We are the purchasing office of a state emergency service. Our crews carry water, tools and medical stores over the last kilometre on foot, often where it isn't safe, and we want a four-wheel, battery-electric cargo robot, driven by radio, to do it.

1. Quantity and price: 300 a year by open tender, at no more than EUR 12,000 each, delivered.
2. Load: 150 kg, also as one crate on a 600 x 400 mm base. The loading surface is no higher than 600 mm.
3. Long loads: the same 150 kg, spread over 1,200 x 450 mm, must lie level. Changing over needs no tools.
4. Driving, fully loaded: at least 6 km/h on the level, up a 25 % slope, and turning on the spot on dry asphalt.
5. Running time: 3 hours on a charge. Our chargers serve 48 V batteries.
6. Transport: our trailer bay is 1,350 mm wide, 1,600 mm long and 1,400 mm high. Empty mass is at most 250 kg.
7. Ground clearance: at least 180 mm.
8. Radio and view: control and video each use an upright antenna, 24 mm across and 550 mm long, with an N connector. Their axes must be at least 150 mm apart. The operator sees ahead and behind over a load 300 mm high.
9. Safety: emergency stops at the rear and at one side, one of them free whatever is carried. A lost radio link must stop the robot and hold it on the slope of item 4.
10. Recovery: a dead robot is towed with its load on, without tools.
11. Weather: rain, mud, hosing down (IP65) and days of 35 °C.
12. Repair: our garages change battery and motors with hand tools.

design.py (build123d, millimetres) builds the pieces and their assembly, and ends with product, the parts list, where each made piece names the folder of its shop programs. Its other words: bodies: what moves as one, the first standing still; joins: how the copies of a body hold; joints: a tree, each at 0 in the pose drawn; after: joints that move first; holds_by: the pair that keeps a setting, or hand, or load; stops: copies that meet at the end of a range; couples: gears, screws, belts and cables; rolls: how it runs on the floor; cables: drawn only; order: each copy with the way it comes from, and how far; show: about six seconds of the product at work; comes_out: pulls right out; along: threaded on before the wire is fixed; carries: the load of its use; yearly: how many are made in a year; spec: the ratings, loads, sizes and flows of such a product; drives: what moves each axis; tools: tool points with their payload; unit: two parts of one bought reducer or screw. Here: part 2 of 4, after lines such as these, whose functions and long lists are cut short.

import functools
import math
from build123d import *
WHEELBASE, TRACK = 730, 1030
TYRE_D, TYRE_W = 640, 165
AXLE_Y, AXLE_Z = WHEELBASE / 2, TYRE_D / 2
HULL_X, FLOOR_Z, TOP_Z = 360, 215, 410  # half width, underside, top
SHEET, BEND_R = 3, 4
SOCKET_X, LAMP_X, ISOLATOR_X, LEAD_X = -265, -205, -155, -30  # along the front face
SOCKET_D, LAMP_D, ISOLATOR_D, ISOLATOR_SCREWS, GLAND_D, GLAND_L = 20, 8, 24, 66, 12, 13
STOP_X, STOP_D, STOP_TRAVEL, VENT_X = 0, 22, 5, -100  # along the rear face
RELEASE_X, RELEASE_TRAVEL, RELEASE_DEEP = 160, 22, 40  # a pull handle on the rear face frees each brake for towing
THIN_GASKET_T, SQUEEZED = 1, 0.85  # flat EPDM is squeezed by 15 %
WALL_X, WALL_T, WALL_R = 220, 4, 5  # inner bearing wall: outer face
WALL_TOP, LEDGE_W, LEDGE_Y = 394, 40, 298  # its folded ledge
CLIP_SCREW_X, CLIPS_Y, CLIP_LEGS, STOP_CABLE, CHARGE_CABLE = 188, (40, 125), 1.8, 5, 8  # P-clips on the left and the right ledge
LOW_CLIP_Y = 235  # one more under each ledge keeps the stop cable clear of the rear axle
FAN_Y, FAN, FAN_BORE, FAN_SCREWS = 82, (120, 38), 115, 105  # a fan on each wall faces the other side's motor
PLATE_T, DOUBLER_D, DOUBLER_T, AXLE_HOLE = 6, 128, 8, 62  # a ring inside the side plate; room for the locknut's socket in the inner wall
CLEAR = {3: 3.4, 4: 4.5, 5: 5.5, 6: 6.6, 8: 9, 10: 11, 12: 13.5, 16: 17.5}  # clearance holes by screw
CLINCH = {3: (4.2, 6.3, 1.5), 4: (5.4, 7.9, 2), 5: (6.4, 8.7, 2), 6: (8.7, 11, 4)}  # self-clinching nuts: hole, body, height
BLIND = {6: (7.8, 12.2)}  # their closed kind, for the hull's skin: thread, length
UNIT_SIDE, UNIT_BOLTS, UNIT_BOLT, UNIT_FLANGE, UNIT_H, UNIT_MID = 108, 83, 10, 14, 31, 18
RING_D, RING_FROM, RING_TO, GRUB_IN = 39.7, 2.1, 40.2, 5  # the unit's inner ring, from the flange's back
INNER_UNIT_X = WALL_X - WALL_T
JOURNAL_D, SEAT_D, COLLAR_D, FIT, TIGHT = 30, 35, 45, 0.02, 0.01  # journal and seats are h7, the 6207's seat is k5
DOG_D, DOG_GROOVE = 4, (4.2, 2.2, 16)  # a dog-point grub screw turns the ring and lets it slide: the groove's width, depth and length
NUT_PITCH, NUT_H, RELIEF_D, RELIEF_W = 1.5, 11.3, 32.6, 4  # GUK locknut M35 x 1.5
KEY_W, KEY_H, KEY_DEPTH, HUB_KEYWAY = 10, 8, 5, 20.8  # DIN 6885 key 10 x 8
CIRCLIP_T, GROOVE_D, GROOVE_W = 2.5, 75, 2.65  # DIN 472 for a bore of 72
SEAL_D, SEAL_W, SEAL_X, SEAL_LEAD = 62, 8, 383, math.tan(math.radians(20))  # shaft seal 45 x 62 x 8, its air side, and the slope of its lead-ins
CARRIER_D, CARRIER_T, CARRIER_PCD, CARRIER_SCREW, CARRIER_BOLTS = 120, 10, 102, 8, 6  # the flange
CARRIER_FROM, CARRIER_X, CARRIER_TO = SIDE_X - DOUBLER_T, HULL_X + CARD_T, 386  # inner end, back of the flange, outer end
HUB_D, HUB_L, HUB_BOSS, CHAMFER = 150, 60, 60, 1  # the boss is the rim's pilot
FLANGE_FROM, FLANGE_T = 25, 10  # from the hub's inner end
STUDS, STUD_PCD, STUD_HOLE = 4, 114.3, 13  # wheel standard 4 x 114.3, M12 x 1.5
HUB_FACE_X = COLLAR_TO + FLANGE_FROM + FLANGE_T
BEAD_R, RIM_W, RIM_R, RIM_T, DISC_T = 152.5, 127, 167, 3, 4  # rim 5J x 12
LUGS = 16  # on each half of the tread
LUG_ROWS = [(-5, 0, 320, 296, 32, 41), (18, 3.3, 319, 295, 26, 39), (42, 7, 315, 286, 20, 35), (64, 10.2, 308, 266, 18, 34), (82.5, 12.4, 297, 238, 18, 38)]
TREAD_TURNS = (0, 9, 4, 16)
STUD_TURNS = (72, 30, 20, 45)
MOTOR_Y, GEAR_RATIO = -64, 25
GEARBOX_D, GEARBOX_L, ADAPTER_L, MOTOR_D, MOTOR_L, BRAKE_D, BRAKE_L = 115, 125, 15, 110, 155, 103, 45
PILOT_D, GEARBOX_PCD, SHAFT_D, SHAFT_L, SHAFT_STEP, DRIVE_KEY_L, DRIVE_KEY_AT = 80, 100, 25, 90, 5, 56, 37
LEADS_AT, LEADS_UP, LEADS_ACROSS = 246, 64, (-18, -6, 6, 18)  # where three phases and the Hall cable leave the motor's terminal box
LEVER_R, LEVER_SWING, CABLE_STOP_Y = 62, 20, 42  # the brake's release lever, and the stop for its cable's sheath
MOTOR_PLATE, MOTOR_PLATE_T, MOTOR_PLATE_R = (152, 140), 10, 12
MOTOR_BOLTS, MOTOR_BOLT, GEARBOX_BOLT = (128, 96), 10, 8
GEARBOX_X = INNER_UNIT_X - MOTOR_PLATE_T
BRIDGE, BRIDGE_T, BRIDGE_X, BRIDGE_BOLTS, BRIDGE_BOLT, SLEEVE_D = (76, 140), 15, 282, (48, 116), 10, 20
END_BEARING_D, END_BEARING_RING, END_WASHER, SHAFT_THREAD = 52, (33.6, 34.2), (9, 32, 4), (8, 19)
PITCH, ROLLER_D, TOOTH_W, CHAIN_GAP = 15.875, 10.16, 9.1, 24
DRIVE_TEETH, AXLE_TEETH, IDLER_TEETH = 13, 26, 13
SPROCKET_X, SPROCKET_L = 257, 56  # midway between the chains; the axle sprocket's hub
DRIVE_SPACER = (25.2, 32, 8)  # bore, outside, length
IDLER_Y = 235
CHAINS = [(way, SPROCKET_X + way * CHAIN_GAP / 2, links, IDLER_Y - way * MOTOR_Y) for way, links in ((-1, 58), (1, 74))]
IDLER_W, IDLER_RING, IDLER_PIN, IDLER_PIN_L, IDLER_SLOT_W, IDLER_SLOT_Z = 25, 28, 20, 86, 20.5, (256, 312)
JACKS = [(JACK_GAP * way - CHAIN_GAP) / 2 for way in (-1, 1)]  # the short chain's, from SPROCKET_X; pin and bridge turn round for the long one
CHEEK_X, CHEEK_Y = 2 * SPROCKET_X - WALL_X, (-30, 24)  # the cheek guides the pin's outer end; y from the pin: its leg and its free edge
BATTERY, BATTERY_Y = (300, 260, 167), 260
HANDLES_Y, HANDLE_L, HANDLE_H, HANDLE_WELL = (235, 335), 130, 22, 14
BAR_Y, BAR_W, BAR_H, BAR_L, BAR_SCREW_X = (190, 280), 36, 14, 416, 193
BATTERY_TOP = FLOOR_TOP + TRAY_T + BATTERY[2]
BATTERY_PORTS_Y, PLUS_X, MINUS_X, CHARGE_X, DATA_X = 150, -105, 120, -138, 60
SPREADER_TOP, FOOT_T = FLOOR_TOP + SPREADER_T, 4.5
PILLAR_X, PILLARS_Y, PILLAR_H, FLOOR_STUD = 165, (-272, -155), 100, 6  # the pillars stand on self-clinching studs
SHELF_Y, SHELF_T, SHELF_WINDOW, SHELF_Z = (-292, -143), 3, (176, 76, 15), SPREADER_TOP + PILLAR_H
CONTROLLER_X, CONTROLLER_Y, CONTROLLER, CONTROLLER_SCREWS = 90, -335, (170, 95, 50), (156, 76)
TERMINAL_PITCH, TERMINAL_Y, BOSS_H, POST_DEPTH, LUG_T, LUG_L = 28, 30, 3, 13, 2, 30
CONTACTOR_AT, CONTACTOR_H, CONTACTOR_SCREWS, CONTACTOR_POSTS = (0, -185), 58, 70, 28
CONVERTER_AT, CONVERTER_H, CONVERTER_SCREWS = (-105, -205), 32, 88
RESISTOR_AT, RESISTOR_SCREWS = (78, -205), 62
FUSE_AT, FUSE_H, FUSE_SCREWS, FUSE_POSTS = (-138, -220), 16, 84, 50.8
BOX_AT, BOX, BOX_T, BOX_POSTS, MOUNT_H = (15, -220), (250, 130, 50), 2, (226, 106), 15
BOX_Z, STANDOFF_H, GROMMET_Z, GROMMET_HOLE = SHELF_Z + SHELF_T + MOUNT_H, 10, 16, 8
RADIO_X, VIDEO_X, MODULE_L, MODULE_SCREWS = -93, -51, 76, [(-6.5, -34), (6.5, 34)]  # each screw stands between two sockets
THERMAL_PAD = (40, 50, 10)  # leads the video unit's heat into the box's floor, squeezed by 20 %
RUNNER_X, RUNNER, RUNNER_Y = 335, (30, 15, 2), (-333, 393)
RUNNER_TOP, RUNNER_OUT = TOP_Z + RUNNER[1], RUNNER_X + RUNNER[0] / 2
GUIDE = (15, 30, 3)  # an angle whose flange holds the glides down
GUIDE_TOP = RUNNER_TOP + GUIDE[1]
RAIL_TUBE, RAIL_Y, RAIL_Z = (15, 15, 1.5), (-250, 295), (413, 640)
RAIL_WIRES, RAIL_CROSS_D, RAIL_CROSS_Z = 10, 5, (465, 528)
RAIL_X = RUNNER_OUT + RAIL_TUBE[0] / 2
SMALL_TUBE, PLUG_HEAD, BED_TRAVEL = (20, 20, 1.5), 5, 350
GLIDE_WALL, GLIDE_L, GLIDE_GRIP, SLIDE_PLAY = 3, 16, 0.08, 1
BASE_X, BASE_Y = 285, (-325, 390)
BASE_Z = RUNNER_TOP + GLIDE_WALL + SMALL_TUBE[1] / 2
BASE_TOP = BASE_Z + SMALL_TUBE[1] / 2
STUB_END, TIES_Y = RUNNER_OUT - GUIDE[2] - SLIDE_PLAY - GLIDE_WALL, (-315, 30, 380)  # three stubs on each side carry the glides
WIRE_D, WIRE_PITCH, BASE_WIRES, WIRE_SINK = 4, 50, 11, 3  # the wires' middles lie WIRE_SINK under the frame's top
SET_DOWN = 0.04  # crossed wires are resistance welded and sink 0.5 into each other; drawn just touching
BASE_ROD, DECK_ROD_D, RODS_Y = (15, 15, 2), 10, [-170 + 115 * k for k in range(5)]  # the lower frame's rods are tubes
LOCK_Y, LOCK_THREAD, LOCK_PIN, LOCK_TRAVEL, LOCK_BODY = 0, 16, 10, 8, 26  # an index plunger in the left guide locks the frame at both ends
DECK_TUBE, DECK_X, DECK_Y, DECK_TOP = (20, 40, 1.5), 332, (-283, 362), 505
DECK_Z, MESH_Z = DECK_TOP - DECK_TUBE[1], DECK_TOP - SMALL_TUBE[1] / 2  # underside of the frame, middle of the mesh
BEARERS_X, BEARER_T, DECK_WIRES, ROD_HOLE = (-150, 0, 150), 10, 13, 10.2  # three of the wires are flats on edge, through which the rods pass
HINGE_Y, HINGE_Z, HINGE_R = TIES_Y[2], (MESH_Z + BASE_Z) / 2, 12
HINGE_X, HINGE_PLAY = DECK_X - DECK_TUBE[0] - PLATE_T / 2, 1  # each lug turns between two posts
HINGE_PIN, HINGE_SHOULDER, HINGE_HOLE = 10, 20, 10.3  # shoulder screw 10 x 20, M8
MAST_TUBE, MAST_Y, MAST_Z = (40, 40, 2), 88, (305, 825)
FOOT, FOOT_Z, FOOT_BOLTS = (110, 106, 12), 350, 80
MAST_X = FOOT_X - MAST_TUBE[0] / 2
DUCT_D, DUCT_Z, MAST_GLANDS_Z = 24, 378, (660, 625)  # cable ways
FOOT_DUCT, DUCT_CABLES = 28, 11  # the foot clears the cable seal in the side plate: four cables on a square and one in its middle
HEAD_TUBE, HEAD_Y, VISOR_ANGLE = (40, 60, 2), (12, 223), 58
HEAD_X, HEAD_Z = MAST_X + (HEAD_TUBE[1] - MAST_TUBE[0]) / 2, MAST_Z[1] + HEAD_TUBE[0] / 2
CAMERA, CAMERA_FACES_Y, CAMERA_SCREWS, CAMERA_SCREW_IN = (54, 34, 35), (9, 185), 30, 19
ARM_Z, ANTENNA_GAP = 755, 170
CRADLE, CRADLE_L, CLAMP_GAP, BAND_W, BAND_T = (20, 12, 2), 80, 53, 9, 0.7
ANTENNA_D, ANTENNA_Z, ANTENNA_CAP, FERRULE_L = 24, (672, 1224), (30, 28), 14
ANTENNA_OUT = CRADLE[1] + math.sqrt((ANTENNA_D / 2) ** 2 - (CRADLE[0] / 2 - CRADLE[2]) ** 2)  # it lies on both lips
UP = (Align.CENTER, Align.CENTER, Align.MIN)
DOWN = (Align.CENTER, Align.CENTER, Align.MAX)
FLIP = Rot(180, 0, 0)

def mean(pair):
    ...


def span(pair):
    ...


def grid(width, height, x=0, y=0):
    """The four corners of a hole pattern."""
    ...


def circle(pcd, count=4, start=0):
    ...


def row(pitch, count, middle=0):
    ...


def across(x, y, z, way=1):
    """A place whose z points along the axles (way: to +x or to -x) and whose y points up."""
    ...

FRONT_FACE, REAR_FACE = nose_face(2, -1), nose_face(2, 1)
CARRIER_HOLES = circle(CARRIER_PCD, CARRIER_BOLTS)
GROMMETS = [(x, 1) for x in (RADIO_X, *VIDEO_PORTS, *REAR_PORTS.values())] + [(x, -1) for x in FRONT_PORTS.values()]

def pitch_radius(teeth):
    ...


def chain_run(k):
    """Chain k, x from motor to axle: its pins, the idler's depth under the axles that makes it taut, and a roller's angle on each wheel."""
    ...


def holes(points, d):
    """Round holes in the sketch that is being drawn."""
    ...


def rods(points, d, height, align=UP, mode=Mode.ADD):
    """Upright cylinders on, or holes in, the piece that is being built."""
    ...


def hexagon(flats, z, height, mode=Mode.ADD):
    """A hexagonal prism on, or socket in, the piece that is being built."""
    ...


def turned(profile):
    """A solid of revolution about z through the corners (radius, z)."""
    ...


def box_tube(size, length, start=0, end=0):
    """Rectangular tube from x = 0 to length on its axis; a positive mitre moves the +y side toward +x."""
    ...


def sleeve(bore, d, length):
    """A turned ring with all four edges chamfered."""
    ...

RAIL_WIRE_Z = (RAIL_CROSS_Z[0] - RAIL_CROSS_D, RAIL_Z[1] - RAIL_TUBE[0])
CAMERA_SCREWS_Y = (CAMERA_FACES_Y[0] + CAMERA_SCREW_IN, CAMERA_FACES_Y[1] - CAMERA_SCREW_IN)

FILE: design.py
def foot_sheet(t):
    with BuildPart() as sheet:
        with BuildSketch():
            RectangleRounded(*FOOT)
            holes(grid(FOOT_BOLTS, FOOT_BOLTS), CLEAR[8])
            holes([(0, DUCT_Z - FOOT_Z)], FOOT_DUCT)
        extrude(amount=t)
    return sheet.part


def make_mast_foot():
    return foot_sheet(PLATE_T)


def make_foot_gasket():
    return foot_sheet(THIN_GASKET_T)


def make_camera_head():
    """x points to the rear, y is up; the rear end is cut to a visor."""
    with BuildPart() as head:
        add(box_tube(HEAD_TUBE, span(HEAD_Y), end=VISOR_ANGLE))
        with Locations(Location((MAST_Y - HEAD_Y[0], 0, MAST_X - HEAD_X), (90, 0, 0))):
            Cylinder(DUCT_D / 2, HEAD_TUBE[0], align=UP, mode=Mode.SUBTRACT)
        with Locations(*[Location((y - HEAD_Y[0], 0, z), (90, 0, 0)) for y in CAMERA_SCREWS_Y for z in row(CAMERA_SCREWS, 2)]):
            Cylinder(CLEAR[4] / 2, HEAD_TUBE[0], align=UP, mode=Mode.SUBTRACT)
    return head.part


def make_antenna_arm():
    return box_tube(SMALL_TUBE, ANTENNA_GAP + CRADLE[0])


def make_antenna_cradle():
    w, h, wall = CRADLE
    with BuildPart() as cradle:
        with BuildSketch():
            Rectangle(w, h, align=(Align.CENTER, Align.MIN))
            with Locations((0, wall)):
                Rectangle(w - 2 * wall, h, align=(Align.CENTER, Align.MIN), mode=Mode.SUBTRACT)
        extrude(amount=CRADLE_L / 2, both=True)
    return cradle.part


# ---- Bought fasteners
HEX = {8: (13, 5.3)}  # flats, head
FLANGED = {6: (10, 6.6, 6, 14.2, 1.1), 8: (13, 8.1, 8, 17.9, 1.2), 10: (15, 9.2, 10, 22.3, 1.5), 12: (16, 11.5, 12, 26.6, 1.8)}  # flats, head, nut, flange, its edge
SOCKET_HEAD = {4: (7, 3), 5: (8.5, 4), 8: (13, 6), 10: (16, 8)}  # head, key
ROUND_HEAD = {3: (5.7, 1.65, 2), 4: (7.6, 2.2, 2.5), 5: (9.5, 2.75, 3), 6: (10.5, 3.3, 4), 8: (14, 4.4, 5)}  # head, height, key
WELD_NUTS = {10: (17, 8), 12: (19, 10), 16: (24, 13), 22: (30, 8)}  # flats, height
JACK_NUT, LOCK_NUT, BOSS_DEPTH = (13, 6.8), (24, 8), 13  # flats, height; thread of a blind M8 boss


def shank(d, length):
    return turned([(0, 0), (0, -length), (d / 2 - 0.1 * d, -length), (d / 2, 0.1 * d - length), (d / 2, 0)])


def make_hex_bolt(d, length):
    with BuildPart() as bolt:
        hexagon(HEX[d][0], 0, HEX[d][1])
        add(shank(d, length))
    return bolt.part


def make_flange_bolt(d, length):
    flats, head, _, flange, edge = FLANGED[d]
    with BuildPart() as bolt:
        hexagon(flats, 0, head)
        Cylinder(flange / 2, edge, align=UP)
        add(shank(d, length))
    return bolt.part


def make_cap_screw(d, length):
    with BuildPart() as screw:
        Cylinder(SOCKET_HEAD[d][0] / 2, d, align=UP)
        hexagon(SOCKET_HEAD[d][1], 0.45 * d, d, Mode.SUBTRACT)
        add(shank(d, length))
    return screw.part


def make_button_screw(d, length):
    head, height, key = ROUND_HEAD[d]
    with BuildPart() as screw:
        with BuildSketch(Plane.XZ):
            with BuildLine():
                Polyline((0.3 * head, height), (0, height), (0, 0), (head / 2, 0), (head / 2, 0.15 * height))
                RadiusArc((head / 2, 0.15 * height), (0.3 * head, height), -0.6 * head)
            make_face()
        revolve(axis=Axis.Z)
        hexagon(key, 0.4 * height, height, Mode.SUBTRACT)
        add(shank(d, length))
    return screw.part


def make_plain_nut(d, flats, height):
    with BuildPart() as nut:
        hexagon(flats, 0, height)
        Cylinder(d / 2, height, align=UP, mode=Mode.SUBTRACT)
    return nut.part


def make_weld_boss():
    """A weld nut that is closed at the back, so that no water comes in by its thread."""
    with BuildPart() as boss:
        hexagon(14, 0, BOSS_DEPTH + 2)
        Cylinder(4, BOSS_DEPTH, align=UP, mode=Mode.SUBTRACT)
    return boss.part


def make_flange_nut(d):
    flats, _, height, flange, edge = FLANGED[d]
    with BuildPart() as nut:
        hexagon(HEX[d][0], 0, height)
        Cylinder(min(flange, 26) / 2, edge, align=UP)
        Cylinder(d / 2, height, align=UP, mode=Mode.SUBTRACT)
    return nut.part


def make_clinch_nut(d):
    hole, body, height = CLINCH[d]
    return turned([(d / 2, -0.9), (hole / 2, -0.9), (hole / 2, 0), (body / 2, 0), (body / 2, height), (d / 2, height)])


def make_blind_nut(d):
    (hole, body, height), (depth, length) = CLINCH[d], BLIND[d]
    barrel, end = hole / 2, length - 0.9
    return turned([(d / 2, -0.9), (barrel, -0.9), (barrel, 0), (body / 2, 0), (body / 2, height), (barrel, height), (barrel, end), (0, end), (0, depth), (d / 2, depth)])


def make_ring(bore, d, height):
    return turned([(bore / 2, 0), (d / 2, 0), (d / 2, height), (bore / 2, height)])


def make_floor_stud():
    return turned([(0, 0), (FLOOR_STUD / 2, 0), (FLOOR_STUD / 2, 19.4), (0.4 * FLOOR_STUD, 20), (0, 20)])


def make_pillar(d, flats, length, depth):
    with BuildPart() as pillar:
        hexagon(flats, 0, length)
        rods([(0, 0, 0), (0, 0, length - depth)], d, depth, mode=Mode.SUBTRACT)
    return pillar.part


def make_key(w, h, length):
    with BuildPart() as key:
        with BuildSketch():
            SlotOverall(length, w)
        extrude(amount=h)
    return key.part


def make_shoulder_screw():
    r, head = HINGE_PIN / 2, HINGE_SHOULDER
    with BuildPart() as screw:
        add(turned([(0, -13), (3.2, -13), (4, -12.2), (4, -2.8), (3.1, -2.8), (3.1, 0), (r, 0), (r, head), (8, head), (8, head + 7), (0, head + 7)]))
        hexagon(5, head + 2.8, 5, Mode.SUBTRACT)
    return screw.part


def make_drain_plug():
    with BuildPart() as plug:
        Cylinder(8.5, 3, align=UP)
        add(shank(GLAND_D, 12))
        hexagon(6, -4, 7, Mode.SUBTRACT)
    return plug.part


def make_tube_plug(size):
    w, h, wall = size
    with BuildPart() as plug:
        with BuildSketch():
            RectangleRounded(w, h, 2 * wall)
        extrude(amount=PLUG_HEAD)
        fillet(plug.edges().group_by(Axis.Z)[-1], 1.5)
        with BuildSketch():
            RectangleRounded(w - 2 * wall, h - 2 * wall, wall)
            RectangleRounded(w - 2 * wall - 4, h - 2 * wall - 4, 0.5, mode=Mode.SUBTRACT)
        extrude(amount=-12)
    return plug.part


def make_glide():
    """A cap over the end of a stub, which lies on z = 0."""
    w, h, wall = SMALL_TUBE
    with BuildPart() as glide:
        with Locations((0, 0, GLIDE_WALL)):
            Box(w + 2 * GLIDE_WALL, h + 2 * GLIDE_WALL, GLIDE_L, align=DOWN)
        fillet(glide.edges().filter_by(Axis.Z) + glide.edges().group_by(Axis.Z)[-1], GLIDE_WALL)
        with BuildSketch():
            RectangleRounded(w - GLIDE_GRIP, h - GLIDE_GRIP, 2 * wall)
        extrude(amount=-GLIDE_L, mode=Mode.SUBTRACT)
    return glide.part


def make_plunger_body():
    with BuildPart() as body:
        add(shank(LOCK_THREAD, LOCK_BODY))
        hexagon(19, 0, 8)
        Cylinder(LOCK_PIN / 2 + 0.03, 4 * LOCK_BODY, mode=Mode.SUBTRACT)
    return body.part


def make_plunger():
    """Pin and knob, with the pin out."""
    r, tip = LOCK_PIN / 2, -LOCK_BODY - LOCK_TRAVEL
    with BuildPart() as plunger:
        add(turned([(0, tip), (r - 0.8, tip), (r, tip + 0.8), (r, 8.3), (9.5, 8.3), (9.5, 18), (15.5, 26), (15.5, 37.3), (0, 37.3)]))
        fillet(plunger.edges().group_by(Axis.Z)[-1], 7)
    return plunger.part


# ---- Bought running gear
def make_bearing_housing():
    """UCF206 housing with the outer ring of its insert."""
    with BuildPart() as housing:
        with BuildSketch():
            RectangleRounded(UNIT_SIDE, UNIT_SIDE, (UNIT_SIDE - UNIT_BOLTS) / 2)
            holes(grid(UNIT_BOLTS, UNIT_BOLTS), 12)
        extrude(amount=UNIT_FLANGE)
        with Locations((0, 0, UNIT_FLANGE)):
            Cone(40, 37, UNIT_H - UNIT_FLANGE, align=UP)
        with Locations(Location((0, 0, 23), (-90, 0, 0))):  # grease nipple
            Cylinder(3.5, 44, align=UP)
            Cylinder(2.2, 48, align=UP)
        add(turned([(0, 0), (42, 0), (42, 5), (30, 5), (30, UNIT_MID - 9.5), (RING_D / 2 + 0.05, UNIT_MID - 9.5), (RING_D / 2 + 0.05, UNIT_MID + 9.5),
                    (30, UNIT_MID + 9.5), (30, UNIT_H), (0, UNIT_H)]), mode=Mode.SUBTRACT)
    return housing.part


def make_bearing_ring():
    with BuildPart() as ring:
        with Locations((0, 0, RING_FROM)):
            add(sleeve(JOURNAL_D, RING_D, RING_TO - RING_FROM))
        with Locations(Location((JOURNAL_D / 2, 0, RING_TO - GRUB_IN), (0, 90, 0))):
            Cylinder(DOG_D / 2, DOG_D)  # the grub screw's dog point
    return ring.part


def make_circlip():
    """As sprung into its groove; the gap is at -y."""
    outer = GROOVE_D / 2
    with BuildPart() as clip:
        with BuildSketch():
            Circle(outer)
            holes([(0, -1.3)], GROOVE_D - 10.2)
            with Locations((0, -outer + 4.5)):
                RectangleRounded(22, 7.8, 2)  # the lugs
            Circle(outer, mode=Mode.INTERSECT)
            Rectangle(9.6, GROOVE_D, align=(Align.CENTER, Align.MAX), mode=Mode.SUBTRACT)
            holes([(x, -outer + 4.5) for x in row(15.6, 2)], 3)
        extrude(amount=CIRCLIP_T)
    return clip.part


def make_axle_nut():
    with BuildPart() as nut:
        add(turned([(SEAT_D / 2, 0), (25, 0), (25, 7.5), (22, NUT_H), (SEAT_D / 2, NUT_H)]))
        with PolarLocations(25, 4):
            Box(4, 5, 2 * NUT_H, mode=Mode.SUBTRACT)
    return nut.part


def make_shaft_seal():
    """The air side lies on z = 0."""
    lip, rim = COLLAR_D / 2, SEAL_D / 2
    return turned([(rim - 0.8, 0), (rim, 0.7), (rim, SEAL_W - 0.7), (rim - 0.8, SEAL_W), (rim - 3, SEAL_W), (rim - 3, 2), (lip + 2.2, 2), (lip + 2.6, 6.6),
        (lip + 1.6, 6.6),
                   (lip, 5.2), (lip, 4.8), (lip + 1.4, 2), (lip, 0.8), (lip, 0.3), (lip + 1.5, 0)])


def make_mud_shield():
    """A steel cup that turns with the axle; its open side lies on z = 0."""
    bore = COLLAR_D / 2 - 0.04
    return turned([(bore, 0.5), (bore + 1.5, 0.5), (bore + 1.5, 4.5), (31.5, 4.5), (31.5, 0), (32.5, 0), (32.5, 5.5), (bore, 5.5)])


def make_wheel_stud():
    """The head bears on z = 0; the knurl is drawn at the size of its hole."""
    return turned([(0, 4), (8, 4), (9.5, 2.5), (9.5, 0), (STUD_HOLE / 2, 0), (STUD_HOLE / 2, 1 - FLANGE_T), (6, 0.5 - FLANGE_T), (6, -34), (5, -35), (0, -35)])


def make_wheel_nut():
    """The 60-degree cone enters the disc below z = 0."""
    with BuildPart() as nut:
        hexagon(19, 0, 14)
        Cone(9.3 - 3 * math.tan(math.radians(30)), 9.3, 3, align=DOWN)
        Cylinder(6, 28, mode=Mode.SUBTRACT)
    return nut.part


def make_rim():
    """Drop-centre steel rim with its pressed disc; +z is the outer side."""
    w, seat = RIM_W / 2, HUB_FACE_X - TRACK / 2
    half = [(RIM_R, w + 8), (RIM_R - 2, w), (BEAD_R, w), (BEAD_R, w - 26), (134, w - 36)]
    with BuildPart() as rim:
        with BuildSketch(Plane.XZ):
            with BuildLine():
                FilletPolyline(*[(r, -z) for r, z in half], *half[::-1], radius=5)
                offset(amount=RIM_T, side=Side.LEFT)
            make_face()
        revolve(axis=Axis.Z)
        with BuildSketch(Plane.XZ):
            with BuildLine():
                FilletPolyline((HUB_BOSS / 2 + 0.1, seat), (82, seat), (98, seat + 16), (112, seat + 16), (131.5, seat + 2), radius=12)
                offset(amount=DISC_T, side=Side.LEFT)
            make_face()
        revolve(axis=Axis.Z)
        with Locations(Rot(0, 0, 45) * Location((139, 0, w - 33), (0, -35, 0))):
            Cylinder(4, 34, align=UP)  # valve
        with Locations(*[(x, y, seat) for x, y in circle(STUD_PCD, STUDS, 45)]):
            Cone(9.3 - DISC_T * math.tan(math.radians(30)), 9.3, DISC_T, align=UP, mode=Mode.SUBTRACT)
    return rim.part


def carcass(inset):
    """The tyre's section without its lugs, or with inset the room inside it."""
    w = RIM_W / 2 - inset
    side = [(RIM_R + 2, w), (190, w + 13), (220, w + 18), (256, w + 16), (283 - inset / 2, w + 3), (297 - inset, 36 - inset / 3)]
    with BuildSketch() as section:
        with BuildLine():
            Spline(*[(r, -z) for r, z in side], (301 - inset, 0), *side[::-1])
            Polyline(side[0], (BEAD_R + 3, w), (BEAD_R + 0.1, w - 3), (BEAD_R + 0.1, 3 - w), (BEAD_R + 3, -w), (side[0][0], -w))
        make_face()
    return section.sketch


TYRE_WALL = 10


def make_tyre():
    with BuildPart() as lug:
        for z, turn, top, root, top_w, root_w in LUG_ROWS:
            with BuildSketch(Plane.XY.offset(-z).rotated((0, 0, turn))):
                Polygon((root - 3, -root_w / 2), (top - 0.3, -top_w / 2), (top - 0.3, top_w / 2), (root - 3, root_w / 2), align=None)
        loft()
    with BuildPart() as tyre:
        with BuildSketch(Plane.XZ):
            add(carcass(0))
            with Locations((214, TYRE_W / 2 - 3), (214, 3 - TYRE_W / 2)):
                Circle(4)  # a rib round each sidewall
        revolve(axis=Axis.Z)
        other = mirror(lug.part, Plane.XY, mode=Mode.PRIVATE).rotate(Axis.Z, 180 / LUGS)
        with PolarLocations(0, LUGS):
            add([lug.part, other])
        with BuildSketch(Plane.XZ):
            add(carcass(TYRE_WALL))
            Rectangle(2 * BEAD_R + 8, RIM_W - 2 * TYRE_WALL)
            split(bisect_by=Plane.YZ)
        revolve(axis=Axis.Z, mode=Mode.SUBTRACT)
    return tyre.part


def make_inner_tube():
    with BuildPart() as tube:
        with BuildSketch(Plane.XZ):
            add(carcass(TYRE_WALL + 0.3))
            offset(amount=-1.5, mode=Mode.SUBTRACT)
        revolve(axis=Axis.Z)
    return tube.part


def toothed_ring(teeth):
    """One ring of 10B teeth, centred on z = 0, with a gap toward +x."""
    p, seat = pitch_radius(teeth), 0.52 * ROLLER_D
    tip, half = p + 3.5, math.radians(62)
    end = Vector(p - seat * math.cos(half), seat * math.sin(half))  # where seat and flank meet
    out = end + Vector(math.sin(half), math.cos(half)) * 10
    with BuildPart() as ring:
        add(turned([(0, -TOOTH_W / 2), (tip - 8, -TOOTH_W / 2), (tip, 2 - TOOTH_W / 2), (tip, TOOTH_W / 2 - 2), (tip - 8, TOOTH_W / 2), (0, TOOTH_W / 2)]))
        with BuildSketch(mode=Mode.PRIVATE) as gap:
            with BuildLine():
                ThreePointArc(end, (p - seat, 0), (end.X, -end.Y))
                Polyline(end, out, (out.X, -out.Y), (end.X, -end.Y))
            make_face()
        with BuildSketch():
            with PolarLocations(0, teeth):
                add(gap.sketch)
        extrude(amount=TOOTH_W, both=True, mode=Mode.SUBTRACT)
    return ring.part


def make_axle_sprocket():
    """Centred on z = 0, with its teeth toward the -z end."""
    with BuildPart() as sprocket:
        with Locations((0, 0, -CHAIN_GAP / 2)):
            add(toothed_ring(AXLE_TEETH))
        Cylinder(28, SPROCKET_L)
        Cylinder(SEAT_D / 2, SPROCKET_L, mode=Mode.SUBTRACT)
        Box(HUB_KEYWAY, KEY_W, SPROCKET_L, align=(Align.MIN, Align.CENTER, Align.CENTER), mode=Mode.SUBTRACT)
    return sprocket.part


def make_drive_sprocket():
    """z = 0 lies midway between its two rings of teeth; its hub reaches from the shaft's shoulder to the spacer."""
    start, end = GEARBOX_X + SHAFT_STEP - SPROCKET_X, BRIDGE_X - DRIVE_SPACER[2] - SPROCKET_X
    with BuildPart() as sprocket:
        with Locations((0, 0, -CHAIN_GAP / 2), (0, 0, CHAIN_GAP / 2)):
            add(toothed_ring(DRIVE_TEETH))
        with Locations((0, 0, start)):
            Cylinder(23.5, end - start, align=UP)
            Cylinder(SHAFT_D / 2, end - start, align=UP, mode=Mode.SUBTRACT)
            Box(15.8, 8, end - start, align=(Align.MIN, Align.CENTER, Align.MIN), mode=Mode.SUBTRACT)
    return sprocket.part


def make_idler_wheel():
    with BuildPart() as wheel:
        add(toothed_ring(IDLER_TEETH))
        Cylinder(23.5, 20.6)  # the outer ring of its bearing, size 3204
        Cylinder(IDLER_RING / 2 + 0.05, 20.6, mode=Mode.SUBTRACT)
    return wheel.part


def make_chain(k):
    """Inner plates, outer plates, rollers and pins of a 10B-1 chain."""
    pins, inside, thick, play, end = chain_run(k)[0], 4.85, 1.7, 0.2, 9.8
    links = [Location((p + q) / 2, math.degrees(math.atan2((q - p).Y, (q - p).X))) for p, q in zip(pins, pins[1:] + pins[:1])]
    with BuildSketch() as plate:
        SlotCenterToCenter(PITCH, 14.7)
    with BuildPart() as chain:
        for start, z in ((0, inside), (1, inside + thick + play)):
            with BuildSketch(Plane.XY.offset(z), Plane.XY.offset(-z - thick)):
                with Locations(*links[start::2]):
                    add(plate.sketch)
        extrude(amount=thick)
        with Locations(*pins):
            add(turned([(0, -end), (2.5, -end), (2.5, -inside), (ROLLER_D / 2, -inside), (ROLLER_D / 2, inside), (2.5, inside), (2.5, end), (0, end)]))
    return chain.part


# ---- Bought gearmotor: z = 0 is the gearbox's face, the shaft points to +z, y is up
MOTOR_FROM = -GEARBOX_L - ADAPTER_L
BRAKE_FROM = MOTOR_FROM - MOTOR_L
BRAKE_TO, LEVER_Z = BRAKE_FROM - BRAKE_L, -GEARBOX_X - RELEASE_X


def make_gearbox_case():
    with BuildPart() as case:
        add(turned([(17.55, 4), (PILOT_D / 2 - 0.51, 4), (PILOT_D / 2 - 0.01, 3.5), (PILOT_D / 2 - 0.01, 0), (GEARBOX_D / 2, 0), (GEARBOX_D / 2, -GEARBOX_L),
            (20, -GEARBOX_L),
                    (20, 8 - GEARBOX_L), (47, 8 - GEARBOX_L), (47, -45), (17.55, -45)]))
        with BuildSketch(Plane.XY.offset(MOTOR_FROM)):
            RectangleRounded(MOTOR_D, MOTOR_D, 14)
            holes([(0, 0)], 40)
        extrude(amount=ADAPTER_L)
        rods(circle(GEARBOX_PCD, start=45), GEARBOX_BOLT, 20, DOWN, Mode.SUBTRACT)
    return case.part


def make_gearbox_output():
    """Output shaft with the planet carriers; the teeth inside the unit aren't drawn."""
    r = SHAFT_D / 2 - FIT / 2
    with BuildPart() as output:
        add(turned([(0, SHAFT_L), (r - 0.6, SHAFT_L), (r, SHAFT_L - 0.6), (r, SHAFT_STEP), (17.5, SHAFT_STEP), (17.5, -46), (46, -46), (46, 10 - GEARBOX_L), (10, 10 - GEARBOX_L),
            (10, -85), (0, -85)]))
        with BuildSketch(Plane((SHAFT_D / 2 - 4, 0, DRIVE_KEY_AT), x_dir=(0, 0, 1), z_dir=(1, 0, 0))):
            SlotOverall(DRIVE_KEY_L, 8)
        extrude(amount=5, mode=Mode.SUBTRACT)
        rods([(0, 0, SHAFT_L)], *SHAFT_THREAD, DOWN, Mode.SUBTRACT)
    return output.part


def make_motor_stator():
    with BuildPart() as stator:
        with Locations((0, 0, MOTOR_FROM)):
            Cylinder(MOTOR_D / 2, MOTOR_L, align=DOWN)
        with Locations(*[Rot(0, 0, turn) * Pos(MOTOR_D / 2, 0, mean((MOTOR_FROM, BRAKE_FROM))) for turn in range(135, 406, 15)]):
            Box(10, 6, MOTOR_L - 30, mode=Mode.SUBTRACT)  # cooling ribs
        with Locations((0, LEADS_UP - 5, -LEADS_AT)):
            Box(50, 28, 50, align=UP)  # terminal box
        rods([(0, 0, BRAKE_FROM + 15)], 62, MOTOR_L - 30, mode=Mode.SUBTRACT)
        rods([(0, 0, BRAKE_FROM)], 19.1, MOTOR_L, mode=Mode.SUBTRACT)
    return stator.part


def make_motor_rotor():
    """Magnet drum on its shaft, with the sun pinion at the nose and the brake disc at the tail."""
    return turned([(0, -86), (9.5, -86), (9.5, MOTOR_FROM - 20), (30, MOTOR_FROM - 20), (30, BRAKE_FROM + 20), (9.5, BRAKE_FROM + 20),
                   (9.5, BRAKE_FROM - 5), (38, BRAKE_FROM - 5), (38, BRAKE_FROM - 13), (0, BRAKE_FROM - 13)])


def make_motor_brake():
    """Its tail carries a bracket with a cable stop on either side of the release lever."""
    with BuildPart() as brake:
        add(turned([(10, BRAKE_FROM), (BRAKE_D / 2, BRAKE_FROM), (BRAKE_D / 2, BRAKE_TO), (0, BRAKE_TO),
                    (0, BRAKE_FROM - 13.3), (39, BRAKE_FROM - 13.3), (39, BRAKE_FROM - 4.7), (10, BRAKE_FROM - 4.7)]))
        rods([(0, 0, BRAKE_TO)], 12.1, 20, mode=Mode.SUBTRACT)
        with Locations((0, LEVER_R - 14, BRAKE_TO)):
            Box(2 * CABLE_STOP_Y + 2, 40, 2, align=DOWN)
        with Locations(*[(x, LEVER_R, BRAKE_TO) for x in row(2 * CABLE_STOP_Y, 2)]):
            Box(2, 12, BRAKE_TO - LEVER_Z + 6, align=DOWN)
        with Locations(Location((0, LEVER_R, LEVER_Z), (0, 90, 0))):
            Cylinder(3, 3 * CABLE_STOP_Y, mode=Mode.SUBTRACT)
    return brake.part


def make_brake_lever():
    """Turned either way, its cam draws the armature off the disc; the brake's springs turn it back."""
    with BuildPart() as lever:
        with BuildSketch(Plane.XY.offset(LEVER_Z)):
            with Locations((0, LEVER_R / 2)):
                SlotCenterToCenter(LEVER_R, 14, rotation=90)
        extrude(amount=2, both=True)
        rods([(0, 0, LEVER_Z)], 12, BRAKE_TO + 20 - LEVER_Z)
    return lever.part


def make_release_bush():
    with BuildPart() as bush:
        hexagon(17, 0, 6)
        Cylinder(GLAND_D / 2, RELEASE_DEEP, align=DOWN)
        Cylinder(3.05, 3 * RELEASE_DEEP, mode=Mode.SUBTRACT)
    return bush.part


def make_release_handle():
    """Pulled and given a quarter turn, it stays out."""
    with BuildPart() as handle:
        with BuildSketch(Plane.XY.offset(22)):
            SlotOverall(50, 12)
        extrude(amount=12)
        fillet(handle.edges().group_by(Axis.Z)[-1], 4)
        add(turned([(0, -RELEASE_DEEP), (3, -RELEASE_DEEP), (3, 6), (5, 6), (5, 22), (0, 22)]))
    return handle.part


def make_fan_frame():
    """The inlet lies on z = 0; four struts at the outlet carry the motor."""
    side, deep = FAN
    with BuildPart() as frame:
        with BuildSketch():
            RectangleRounded(side, side, 6)
            holes([(0, 0)], FAN_BORE)
            holes(grid(FAN_SCREWS, FAN_SCREWS), 4.3)
        extrude(amount=deep)
        with BuildSketch(Plane.XY.offset(deep)):
            Circle(27)
            with PolarLocations(0, 2, 0, 180):
                Rectangle(side, 4.5)
        extrude(amount=-4.5)
        rods([(0, 0, deep)], 8, deep - 8, DOWN)
    return frame.part


def make_fan_rotor():
    """Its five blades are drawn flat."""
    with BuildPart() as rotor:
        rods([(0, 0, 1)], 54, FAN[1] - 6)
        with Locations(*[Rot(0, 0, turn) * Location((40, 0, 17), (45, 0, 0)) for turn in range(0, 360, 72)]):
            Box(36, 38, 1.5)
        rods([(0, 0)], FAN_BORE - 3, FAN[1], mode=Mode.INTERSECT)
        rods([(0, 0, 8)], 8.1, FAN[1], mode=Mode.SUBTRACT)
    return rotor.part


# ---- Bought electrics
def terminals(points, d, z):
    """Posts that are tapped for bolts of size d, on the unit that is being built."""
    rods([(x, y, z) for x, y in points], 2 * d, BOSS_H)
    rods([(x, y, z + BOSS_H) for x, y in points], d, POST_DEPTH, DOWN, Mode.SUBTRACT)


def feet(points, length, width):
    """A base plate with holes for M5 screws, under the unit that is being built."""
    with BuildSketch() as base:
        RectangleRounded(length, width, 4)
        holes(points, CLEAR[5])
    extrude(base.sketch, amount=FOOT_T)


BATTERY_POSTS = [(x, BATTERY_PORTS_Y - BATTERY_Y) for x in (PLUS_X, MINUS_X)]
CONTROLLER_POSTS = [(x, TERMINAL_Y) for x in row(TERMINAL_PITCH, 5)]
HALL_X, HALL_Z, CONTROL_Y = 44, 40, -10  # the controller's three sockets
DUCT_BORES = [((x, y), 5 if y < 0 else 4) for x, y in grid(DUCT_CABLES, DUCT_CABLES)] + [((0, 0), STOP_CABLE)]  # aerials below, cameras above
ISOLATOR_DEEP, ISOLATOR_POSTS, INSERT_DEPTH = 48, [(0, -15), (0, 15)], 8
TAB_T, TAP_FUSE = 1, (22, 12, 12)  # a tap fuse's tab, and its body


def make_battery():
    with BuildPart() as battery:
        Box(*BATTERY, align=UP)
        fillet(battery.edges().filter_by(Axis.Z), 6)
        for y in HANDLES_Y:
            with Locations((0, y - BATTERY_Y, BATTERY[2])):
                Box(HANDLE_L - 24, 50, HANDLE_WELL, align=DOWN, mode=Mode.SUBTRACT)  # room for the fingers
            with BuildSketch(Plane.XZ.offset(BATTERY_Y - y)):
                with Locations((0, BATTERY[2])):
                    RectangleRounded(HANDLE_L, 2 * HANDLE_H, 14)
                    RectangleRounded(HANDLE_L - 16, 2 * HANDLE_H - 16, 6, mode=Mode.SUBTRACT)
            extrude(amount=9, both=True)
        terminals(BATTERY_POSTS, 8, BATTERY[2])
        with Locations(*[(x, BATTERY_PORTS_Y - BATTERY_Y, BATTERY[2]) for x in (CHARGE_X, DATA_X)]):
            Box(14, 24, 14, align=UP)  # charge and data sockets of its management board
    return battery.part


def make_motor_controller():
    length, width, height = CONTROLLER
    with BuildPart() as controller:
        feet(grid(*CONTROLLER_SCREWS), length, width)
        Box(length - 30, width, height, align=UP)
        with Locations(*[(x, -35, height) for x in row(10, 13)]):
            Box(5, 25, 24, mode=Mode.SUBTRACT)  # fins
        terminals(CONTROLLER_POSTS, 6, height)
        with Locations((0, CONTROL_Y, height)):
            Box(30, 14, 10, align=UP)
        with Locations((-HALL_X, width / 2, HALL_Z), (HALL_X, width / 2, HALL_Z)):
            Box(18, 12, 12)
    return controller.part

def make_contactor():
    posts = [(x, 0) for x in row(CONTACTOR_POSTS, 2)]
    with BuildPart() as contactor:
        feet([(x, 0) for x in row(CONTACTOR_SCREWS, 2)], CONTACTOR_SCREWS + 14, 30)
        Cylinder(27, CONTACTOR_H, align=UP)
        terminals(posts, 8, CONTACTOR_H)
        with Locations((8, 27, 14)):
            Box(12, 12, 10)  # coil socket
    return contactor.part


def make_converter():
    with BuildPart() as converter:
        feet([(0, y) for y in row(CONVERTER_SCREWS, 2)], 30, CONVERTER_SCREWS + 14)
        Box(74, 74, CONVERTER_H, align=UP)
        with Locations(*[(x, 0, CONVERTER_H) for x in row(8, 6, -8)]):
            Box(4, 74, 16, mode=Mode.SUBTRACT)  # fins
    return converter.part


def make_resistor():
    with BuildPart() as resistor:
        feet([(0, y) for y in row(RESISTOR_SCREWS, 2)], 22, RESISTOR_SCREWS + 12)
        Box(20, 48, 18, align=UP)
    return resistor.part


def make_fuse_holder():
    with BuildPart() as holder:
        feet([(0, y) for y in row(FUSE_SCREWS, 2)], 32, FUSE_SCREWS + 14)
        Box(32, 70, FUSE_H - BOSS_H, align=UP)
        terminals([(0, y) for y in row(FUSE_POSTS, 2)], 8, FUSE_H - BOSS_H)
    return holder.part


def make_fuse():
    with BuildPart() as fuse:
        with BuildSketch():
            RectangleRounded(16, FUSE_POSTS + 17, 4)
            holes([(0, y) for y in row(FUSE_POSTS, 2)], 8.6)
        extrude(amount=LUG_T)
        Box(19, 28, 8, align=UP)
    return fuse.part


def make_tap_fuse():
    """A blade fuse in a holder whose tab goes under a terminal bolt; the wires leave along -x."""
    with BuildPart() as fuse:
        with BuildSketch():
            Circle(8)
            Rectangle(14, TAP_FUSE[1], align=(Align.MAX, Align.CENTER))
            holes([(0, 0)], 8.4)
        extrude(amount=TAB_T)
        with Locations((-12, 0)):
            Box(*TAP_FUSE, align=(Align.MAX, Align.CENTER, Align.MIN))
    return fuse.part


def make_cable_lug(d):
    """Its palm lies on z = 0; the cable leaves along +x."""
    with BuildPart() as lug:
        with BuildSketch():
            Circle(d)
            Rectangle(14, 9, align=(Align.MIN, Align.CENTER))
            holes([(0, 0)], d + 0.4)
        extrude(amount=LUG_T)
        with Locations(Location((12, 0, 5), (0, 90, 0))):
            Cylinder(5, LUG_L - 12, align=UP)
    return lug.part


def make_terminal_cap():
    """Pushed over the head of an M8 flange bolt; it is 3 % smaller than the head."""
    flats, head, _, flange, edge = FLANGED[8]
    with BuildPart() as cap:
        Cylinder(flange / 2 + 2, head + 2, align=UP)
        fillet(cap.edges().group_by(Axis.Z)[-1], 3)
        hexagon(0.97 * flats, 0, head, Mode.SUBTRACT)
        Cylinder(0.97 * flange / 2, edge, align=UP, mode=Mode.SUBTRACT)
    return cap.part


def clip_middle(d):
    """Where a cable of diameter d lies in its P-clip: x and z from the screw."""
    return -9 - d / 2, 2.3 + d / 2


def make_cable_clip(d):
    """The screw stands on the origin; the cable runs along y. Band and lining are one solid."""
    x, r = clip_middle(d)
    with BuildPart() as clip:
        with BuildSketch(Plane.XZ):
            with Locations((x, 0)):
                Rectangle(6 - x, CLIP_LEGS, align=(Align.MIN, Align.MIN))
            with Locations((x, r)):
                Circle(r)
            holes([(x, r)], d)
        extrude(amount=6, both=True)
        Cylinder(5.3 / 2, CLIP_LEGS, align=UP, mode=Mode.SUBTRACT)
    return clip.part


def make_isolator():
    """It stands behind the sheet, and only its neck comes through; a barrier parts the two posts."""
    screws = [(x, 0, -SHEET) for x in row(ISOLATOR_SCREWS, 2)]
    with BuildPart() as body:
        with BuildSketch(Plane.XY.offset(-SHEET)):
            SlotOverall(ISOLATOR_SCREWS + 14, 20)
        extrude(amount=-INSERT_DEPTH - 2)
        with BuildSketch(Plane.XY.offset(-SHEET)):
            RectangleRounded(40, 52, 10)
        extrude(amount=SHEET - ISOLATOR_DEEP)
        rods([(0, 0, -SHEET)], ISOLATOR_D, SHEET + 10)
        rods(screws, 5, INSERT_DEPTH, DOWN, Mode.SUBTRACT)
        rods([(x, y, -ISOLATOR_DEEP) for x, y in ISOLATOR_POSTS], 16, BOSS_H, DOWN)
        rods([(x, y, -ISOLATOR_DEEP - BOSS_H) for x, y in ISOLATOR_POSTS], 8, POST_DEPTH, mode=Mode.SUBTRACT)
        with Locations((0, 0, -ISOLATOR_DEEP)):
            Box(40, 2, 16, align=DOWN)
        rods([(0, 0, -10)], 12.2, 20, mode=Mode.SUBTRACT)
    return body.part


def make_isolator_key():
    with BuildPart() as key:
        add(turned([(0, -10), (6, -10), (6, 10.2), (10, 10.2), (12, 22), (12, 32), (5, 32), (5, 27), (0, 27)]))
        with BuildSketch(Plane.XY.offset(20)):
            Polygon((-6, -36), (6, -36), (11, 0), (6, 36), (-6, 36), (-11, 0), align=None)
            fillet(vertices().filter_by_position(Axis.Y, -1, 1, inclusive=(True, True)), 30)
            fillet([v for v in vertices() if abs(v.Y) > 35], 5)
            holes([(0, 0)], 10)
        extrude(amount=12)
    return key.part


def make_charge_socket():
    with BuildPart() as socket:
        Cylinder(SOCKET_D / 2, 16, align=DOWN)
        with BuildSketch():
            SlotOverall(46, 14)  # the cap's hinge and thumb tab
            Ellipse(19, 15)
        extrude(amount=5)
        Cylinder(13, 10, align=UP)
        fillet(socket.edges().group_by(Axis.Z)[-1], 3)
    return socket.part


def make_pilot_lamp():
    with BuildPart() as lamp:
        Cylinder(LAMP_D / 2, 18, align=DOWN)
        Cylinder(6, 1.5, align=UP)
        with Locations((0, 0, 1.5)):
            Cone(2.5, 1.5, 1, align=UP)
    return lamp.part


def make_gland():
    with BuildPart() as gland:
        hexagon(15, 0, 4.6)
        add(turned([(0, -GLAND_L), (GLAND_D / 2, -GLAND_L), (GLAND_D / 2, 7), (7.5, 7), (7.5, 15), (5, 19), (0, 19)]))
        Cylinder(2.75, 40, mode=Mode.SUBTRACT)
    return gland.part


def make_lead_plug():
    """The lead enters at z = 0."""
    return turned([(0, 0), (2.5, 0), (4, -6), (4, -16), (2.75, -16), (2.75, -26), (0, -26)])


def make_vent():
    with BuildPart() as vent:
        hexagon(17, 0, 6)
        Cylinder(GLAND_D / 2, 8, align=DOWN)
    return vent.part


def make_stop_body(deep):
    return turned([(0, -deep), (STOP_D / 2, -deep), (STOP_D / 2, 0), (14.75, 0), (14.75, 11), (9.15, 11), (9.15, -1), (0, -1)])


def make_stop_head():
    with BuildPart() as head:
        add(turned([(0, STOP_TRAVEL), (9, STOP_TRAVEL), (9, 20), (20, 20), (20, 39), (0, 39)]))
        fillet(head.edges().group_by(Axis.Z)[-1], 9)
    return head.part


def make_stop_contacts():
    with BuildPart() as block:
        with Locations((0, 0, -13)):
            Box(29.5, 29.5, 6, align=DOWN)
        with Locations((0, 0, -19)):
            Box(38, 10, 28, align=DOWN)
    return block.part


def make_rubber_mount():
    return turned([(0, -8), (2, -8), (2, 0), (7.5, 0), (7.5, MOUNT_H), (2, MOUNT_H), (2, MOUNT_H + 10), (0, MOUNT_H + 10)])


def make_grommet():
    """It sits in a wall from z = 0 to -BOX_T."""
    bore, hole = 2.6, GROMMET_HOLE / 2
    return turned([(bore, 1.5), (5.5, 1.5), (5.5, 0), (hole, 0), (hole, -BOX_T), (5.5, -BOX_T), (5.5, -BOX_T - 1.5), (bore, -BOX_T - 1.5)])


def make_cable_seal():
    """Its flange lies on z = 0, inside the hull, and its nose swells behind the sheet. The hole squeezes it onto the cables."""
    r = DUCT_D / 2 + 0.9
    with BuildPart() as seal:
        add(turned([(0, 4), (r + 3, 4), (r + 3, 0), (r, 0), (r, -SHEET - 1), (r - 1.5, -SHEET - 3), (0, -SHEET - 3)]))
        for point, d in DUCT_BORES:
            rods([point], d, 6 * SHEET, Align.CENTER, Mode.SUBTRACT)
    return seal.part


def make_duct_bush():
    """Its head lies on z = 0, on the mast's wall, and lines the foot's hole up to the cable seal."""
    r, bore = DUCT_D / 2, DUCT_D / 2 - 1.5
    return turned([(bore, 3.5), (r + 1.5, 3.5), (r + 1.5, 0), (r, 0), (r, -3), (r - 0.5, -4), (bore, -4)])


def make_module(width, ports):
    """A cased radio or video unit with its sockets, at these x from its middle, toward +y."""
    with BuildPart() as module:
        with BuildSketch():
            RectangleRounded(width, MODULE_L, 3)
            holes(MODULE_SCREWS, CLEAR[3])
        extrude(amount=1.6)
        Box(width, 56, 14, align=UP)
        with Locations(*[Location((x, 28, GROMMET_Z - STANDOFF_H), (-90, 0, 0)) for x in ports]):
            Cylinder(3.2, 10, align=UP)
    return module.part


def make_thermal_pad():
    with BuildPart() as pad:
        Box(*THERMAL_PAD, align=UP)
    return pad.part


def make_camera():
    """Its face lies on z = 0 and looks to +z; y is up."""
    w, h, deep = CAMERA
    with BuildPart() as camera:
        with BuildSketch():
            RectangleRounded(w, h, 2.5)
        extrude(amount=-deep)
        rods([(11, -1)], 30, 12)  # lens hood
        rods([(-16, 2)], 14, 5)  # infrared lamp
        rods([(11, -1, 8)], 22, 4, mode=Mode.SUBTRACT)
        with Locations(*[Location((x, -h / 2, -CAMERA_SCREW_IN), (-90, 0, 0)) for x in row(CAMERA_SCREWS, 2)]):
            Cylinder(2, 8, align=UP, mode=Mode.SUBTRACT)
    return camera.part


def make_radome():
    return make_ring(ANTENNA_D - 4, ANTENNA_D, span(ANTENNA_Z) - 8)


def make_antenna_cap():
    """Its closed end lies on z = 0."""
    d, height = ANTENNA_CAP
    return turned([(0, 0), (d / 2 - 2, 0), (d / 2, 2), (d / 2, height), (ANTENNA_D / 2, height), (ANTENNA_D / 2, 4), (0, 4)])


def make_antenna_socket():
    return turned([(0, 0), (8, 0), (8, -10), (4.5, -12), (4.5, -16), (0, -16)])


def make_clamp_band():
    """It lies round antenna and cradle; the cradle's back is y = 0."""
    w = CRADLE[0] / 2
    with BuildSketch() as loop:
        with Locations((0, ANTENNA_OUT)):
            Circle(ANTENNA_D / 2)
        Polygon((-w, 0), (w, 0), (ANTENNA_D / 2, ANTENNA_OUT), (-ANTENNA_D / 2, ANTENNA_OUT), align=None)
    with BuildPart() as band:
        with BuildSketch():
            add(offset(loop.sketch, amount=BAND_T, mode=Mode.PRIVATE))
            add(loop.sketch, mode=Mode.SUBTRACT)
        extrude(amount=BAND_W / 2, both=True)
    return band.part


def make_clamp_worm():
    with BuildPart() as clamp:
        with BuildSketch(Plane.YZ):
            with Locations((-BAND_T, 0)):
                Rectangle(4, BAND_W, align=(Align.MAX, Align.CENTER))
            with Locations((-BAND_T - 4.6, 0)):
                Circle(BAND_W / 2)
        extrude(amount=9, both=True)
        with Locations(Location((0, -BAND_T - 4.6, 0), (0, 90, 0))):
            Cylinder(3.5, 16, align=DOWN)  # the screw's head
    return clamp.part


def make_clamp_key():
    """A butterfly key on the head of a clamp's screw, which lies along z."""
    with BuildPart() as key:
        with BuildSketch(Plane.YZ):
            Polygon((-4, 0), (4, 0), (14, 8), (14, 19), (0, 14), (-14, 19), (-14, 8), align=None)
            fillet(vertices().filter_by_position(Axis.Y, 1, 20), 3)
        extrude(amount=1.5, both=True)
        Cylinder(4.5, 9, align=UP)
        Cylinder(3.5, 4.5, align=UP, mode=Mode.SUBTRACT)
    return key.part


# ---- Where the copies stand
def at(places, *shifts):
    """Each place moved by each shift; a number is a shift along z, a pair one in x and y."""
    as_place = lambda s: s if isinstance(s, Location) else Pos(*s) if isinstance(s, tuple) else Pos(0, 0, s)
    return [place * as_place(s) for place in (places if isinstance(places, list) else [places]) for s in shifts]


def level(points, z, turn=Location()):
    return [Pos(x, y, z) * turn for x, y in points]


def facing(origin, x_dir, z_dir):
    return Location(Plane(origin, x_dir=x_dir, z_dir=z_dir))


def copies(piece, places):
    return [place * piece for place in places]


SIDES = [Location(), Rot(0, 0, 180)]
WHEELS = ["left front", "left rear", "right rear", "right front"]  # short and long chain on the left, then on the right
AXLE_LINES = [side * across(0, way * AXLE_Y, AXLE_Z) for side in SIDES for way, *_ in CHAINS]  # z is the distance from the middle
GEARMOTORS = [side * across(GEARBOX_X, MOTOR_Y, AXLE_Z) for side in SIDES]
CHAIN_PLACES = [side * across(x, MOTOR_Y, AXLE_Z, -way) * Rot(0, 0, 180) for side in SIDES for way, x, *_ in CHAINS]


def spindle(k):
    seat, tooth = chain_run(k % 2)[2][2], 360 / AXLE_TEETH
    seat = -seat if CHAINS[k % 2][0] > 0 else 180 + seat
    wanted = (STUD_TURNS[k] if k < 2 else 180 - STUD_TURNS[k]) - 45
    return AXLE_LINES[k] * Rot(0, 0, seat + round((wanted - seat) / tooth) * tooth)


SPINDLES = [spindle(k) for k in range(4)]
UNITS = [line * Pos(0, 0, INNER_UNIT_X) * FLIP * Rot(0, 0, 90 * CHAINS[k % 2][0]) for k, line in enumerate(AXLE_LINES)]  # each nipple faces the hatch
UNIT_BOLT_PLACES = at(UNITS, *grid(UNIT_BOLTS, UNIT_BOLTS))
AXLE_SPROCKETS = [place * Pos(0, 0, SPROCKET_X) * Rot(180 * (k % 2), 0, 0) for k, place in enumerate(SPINDLES)]
CARRIER_SCREWS = at(at(AXLE_LINES, CARRIER_X + CARRIER_T), *CARRIER_HOLES)
HUB_STUDS = at(at(SPINDLES, HUB_FACE_X), *circle(STUD_PCD, STUDS, 45))
TYRES = [across(*(line * Pos(0, 0, TRACK / 2)).position) * Rot(0, 0, turn) for line, turn in zip(AXLE_LINES, TREAD_TURNS)]
OUTPUTS = at(GEARMOTORS, Rot(0, 0, -90))
BRIDGES = at(GEARMOTORS, BRIDGE_X - GEARBOX_X)
IDLER_LINES = [side * across(0, MOTOR_Y + way * x, AXLE_Z - chain_run(k)[1]) for side in SIDES for k, (way, _, _, x) in enumerate(CHAINS)]
IDLERS = [place * Pos(CHAINS[k % 2][3], chain_run(k % 2)[1]) * Rot(0, 0, chain_run(k % 2)[2][1]) for k, place in enumerate(CHAIN_PLACES)]
IDLER_RINGS = [line * Pos(0, 0, CHAINS[k % 2][1] - IDLER_W / 2) for k, line in enumerate(IDLER_LINES)]
IDLER_PINS = [line * Pos(0, 0, SPROCKET_X) * Rot(0, 180 * (k % 2), 90) for k, line in enumerate(IDLER_LINES)]
IDLER_BRIDGES = [side * Location((SPROCKET_X, way * IDLER_Y, WALL_TOP), 90 + 90 * way) for side in SIDES for way, *_ in CHAINS]
JACK_PLACES = at(IDLER_BRIDGES, *[(x, 0) for x in JACKS])
CHEEKS = [side * across(CHEEK_X, way * IDLER_Y, 0) for side in SIDES for way, *_ in CHAINS]
MOTOR_BOLT_PLACES = at(at(GEARMOTORS, FLIP), *grid(*MOTOR_BOLTS))
WALL_NUTS = at(UNIT_BOLT_PLACES, Pos(0, 0, -WALL_T) * FLIP) + at(MOTOR_BOLT_PLACES, Pos(0, 0, -MOTOR_PLATE_T - WALL_T) * FLIP)
FANS = at(SIDES, across(INNER_UNIT_X, FAN_Y, AXLE_Z, -1))
FAN_SCREW_PLACES = at(FANS, *grid(FAN_SCREWS, FAN_SCREWS))


def keyed(x, d, depth):
    """A key's place in a shaft of diameter d, x along it."""
    return facing((d / 2 - depth, 0, x), (0, 0, 1), (1, 0, 0))


BAR_SCREWS = [(way * BAR_SCREW_X, y) for way in (1, -1) for y in BAR_Y]
CLIPS = at(SIDES, *[Pos(CLIP_SCREW_X, y, WALL_TOP) for y in CLIPS_Y])
LOW_CLIPS = [side * Pos(CLIP_SCREW_X, way * LOW_CLIP_Y, WALL_TOP - WALL_T) * FLIP for side, way in zip(SIDES, (1, -1))]
ISOLATOR, STOP_BUTTON = FRONT_FACE * Pos(ISOLATOR_X, 0), REAR_FACE * Pos(STOP_X, 0)
ISOLATOR_SCREW_PLACES = at(ISOLATOR, *[(x, 0) for x in row(ISOLATOR_SCREWS, 2)])
RELEASES = at(REAR_FACE, (RELEASE_X, 0), (-RELEASE_X, 0))  # for the left brake and the right, each in line with its lever
INSIDE = Pos(0, 0, -SHEET) * FLIP  # from a face of the hull to the back of its sheet
CONTROLLERS = level([(way * CONTROLLER_X, CONTROLLER_Y) for way in (-1, 1)], SPREADER_TOP)  # each lies on the side of its motor's tail
ELECTRONICS = Pos(*BOX_AT, BOX_Z)
GROMMET_PLACES = [ELECTRONICS * facing((x, way * BOX[1] / 2, GROMMET_Z), (1, 0, 0), (0, way, 0)) for x, way in GROMMETS]
FORWARD, BACK = Rot(0, 0, -90), Rot(0, 0, 90)
FUSE_Z = SHELF_Z + SHELF_T + FUSE_H
POWER_LUGS = {
    "battery plus": Pos(PLUS_X, BATTERY_PORTS_Y, BATTERY_TOP + BOSS_H) * FORWARD,
    "battery minus": Pos(MINUS_X, BATTERY_PORTS_Y, BATTERY_TOP + BOSS_H) * FORWARD,
    "fuse in": Pos(FUSE_AT[0], FUSE_AT[1] + FUSE_POSTS / 2, FUSE_Z + LUG_T) * BACK,
    "fuse out": Pos(FUSE_AT[0], FUSE_AT[1] - FUSE_POSTS / 2, FUSE_Z + LUG_T) * FORWARD,
    "isolator in": ISOLATOR * Pos(*ISOLATOR_POSTS[1], -ISOLATOR_DEEP - BOSS_H) * FLIP,
    "isolator out": ISOLATOR * Pos(*ISOLATOR_POSTS[0], -ISOLATOR_DEEP - BOSS_H) * FLIP,
    "contactor in": Pos(CONTACTOR_AT[0] - CONTACTOR_POSTS / 2, CONTACTOR_AT[1], SPREADER_TOP + CONTACTOR_H + BOSS_H) * FORWARD,
    "contactor out": Pos(CONTACTOR_AT[0] + CONTACTOR_POSTS / 2, CONTACTOR_AT[1], SPREADER_TOP + CONTACTOR_H + BOSS_H) * FORWARD,
}
TAP_FUSES = at([POWER_LUGS["contactor in"], POWER_LUGS["contactor out"]], LUG_T)
POWER_BOLTS = at(list(POWER_LUGS.values())[:-2], LUG_T) + at(TAP_FUSES, TAB_T)
# Each controller's posts from -x to +x are B+, U, V, W, B-; two links join the supply posts of both.
CONTROLLER_TERMINALS = at(at(CONTROLLERS, CONTROLLER[2] + BOSS_H), *CONTROLLER_POSTS)
CONTROLLER_LUGS = [place * (FORWARD if k in (0, 4) else BACK) for k, place in enumerate(CONTROLLER_TERMINALS)]
LINK_LUGS = [CONTROLLER_TERMINALS[k] * Pos(0, 0, LUG_T) * FORWARD for k in (5, 9)]
TERMINAL_BOLTS = [place * Pos(0, 0, LUG_T * (2 if k in (5, 9) else 1)) for k, place in enumerate(CONTROLLER_TERMINALS)]

RUNNERS = [facing((way * RUNNER_X, y, TOP_Z + RUNNER[1] / 2), (0, way, 0), (0, 0, 1)) for way, y in zip((1, -1), RUNNER_Y)]
GUIDES = [facing((way * RUNNER_OUT, y, GUIDE_TOP), (0, -way, 0), (0, 0, -1)) for way, y in zip((1, -1), RUNNER_Y[::-1])]
PLUNGER_NUT = across(RUNNER_OUT, LOCK_Y, BASE_Z)
PLUNGER = PLUNGER_NUT * Pos(0, 0, LOCK_BODY - GUIDE[2])  # the body's end is flush with the guide's inner face
TIES = [facing((way * BASE_X, y, BASE_Z), (way, 0, 0), (0, 0, 1)) for way in (1, -1) for y in TIES_Y]
RESTS = [facing((way * (BASE_X - SMALL_TUBE[0] / 2), DECK_Y[0] + DECK_TUBE[0] / 2, BASE_TOP), (0, 0, 1), (1, 0, 0)) for way in (1, -1)]
RAIL_POSTS = [facing((way * RAIL_X, y - end * RAIL_TUBE[0] / 2, RAIL_Z[0]), (0, 0, 1), (-end, 0, 0)) for way in (1, -1) for y, end in zip(RAIL_Y, (-1, 1))]
RAIL_CROSSINGS = [Location((way * (RAIL_X - RAIL_CROSS_D / 2), RAIL_Y[0] + RAIL_TUBE[0], z), (-90, 0, 0)) for way in (1, -1) for z in RAIL_CROSS_Z]
RAIL_UPRIGHTS = [
    Location((way * (RAIL_X + WIRE_D / 2 - SET_DOWN), y, RAIL_WIRE_Z[0]), 90 - 90 * way) for way in (1, -1) for y in row(WIRE_PITCH, RAIL_WIRES, mean(RAIL_Y))
]
PIVOTS = [across(way * HINGE_X, HINGE_Y, HINGE_Z, way) for way in (1, -1)]  # in the middle of each lug; z points outward
HINGE_LUGS = [across(way * HINGE_X - PLATE_T / 2, HINGE_Y, HINGE_Z) for way in (1, -1)]
DECK_MIDDLE, DECK_BAR_X = mean((DECK_Z, DECK_TOP)), DECK_X - DECK_TUBE[0] / 2
DECK_SIDES = [facing((way * DECK_BAR_X, DECK_Y[0] + DECK_TUBE[0] / 2, DECK_MIDDLE), (0, 1, 0), (0, 0, way)) for way in (1, -1)]
BEARERS = [facing((x - BEARER_T / 2, DECK_Y[0] + DECK_TUBE[0], MESH_Z), (0, 1, 0), (1, 0, 0)) for x in BEARERS_X]
DECK_WIRES_X = [x for x in row(WIRE_PITCH, DECK_WIRES) if x not in BEARERS_X]
DECK_WIRE_PLACES = [
    Location((x, DECK_Y[0] + DECK_TUBE[0], MESH_Z + way * ((DECK_ROD_D + WIRE_D) / 2 - SET_DOWN)), (-90, 0, 0)) for way in (1, -1) for x in DECK_WIRES_X
]
BASE_WIRE_PLACES = [Location((x, BASE_Y[0] + SMALL_TUBE[0], BASE_TOP - WIRE_SINK), (-90, 0, 0)) for x in row(WIRE_PITCH, BASE_WIRES)]
BASE_ROD_Z = BASE_TOP - WIRE_SINK - (WIRE_D + BASE_ROD[1]) / 2 + SET_DOWN
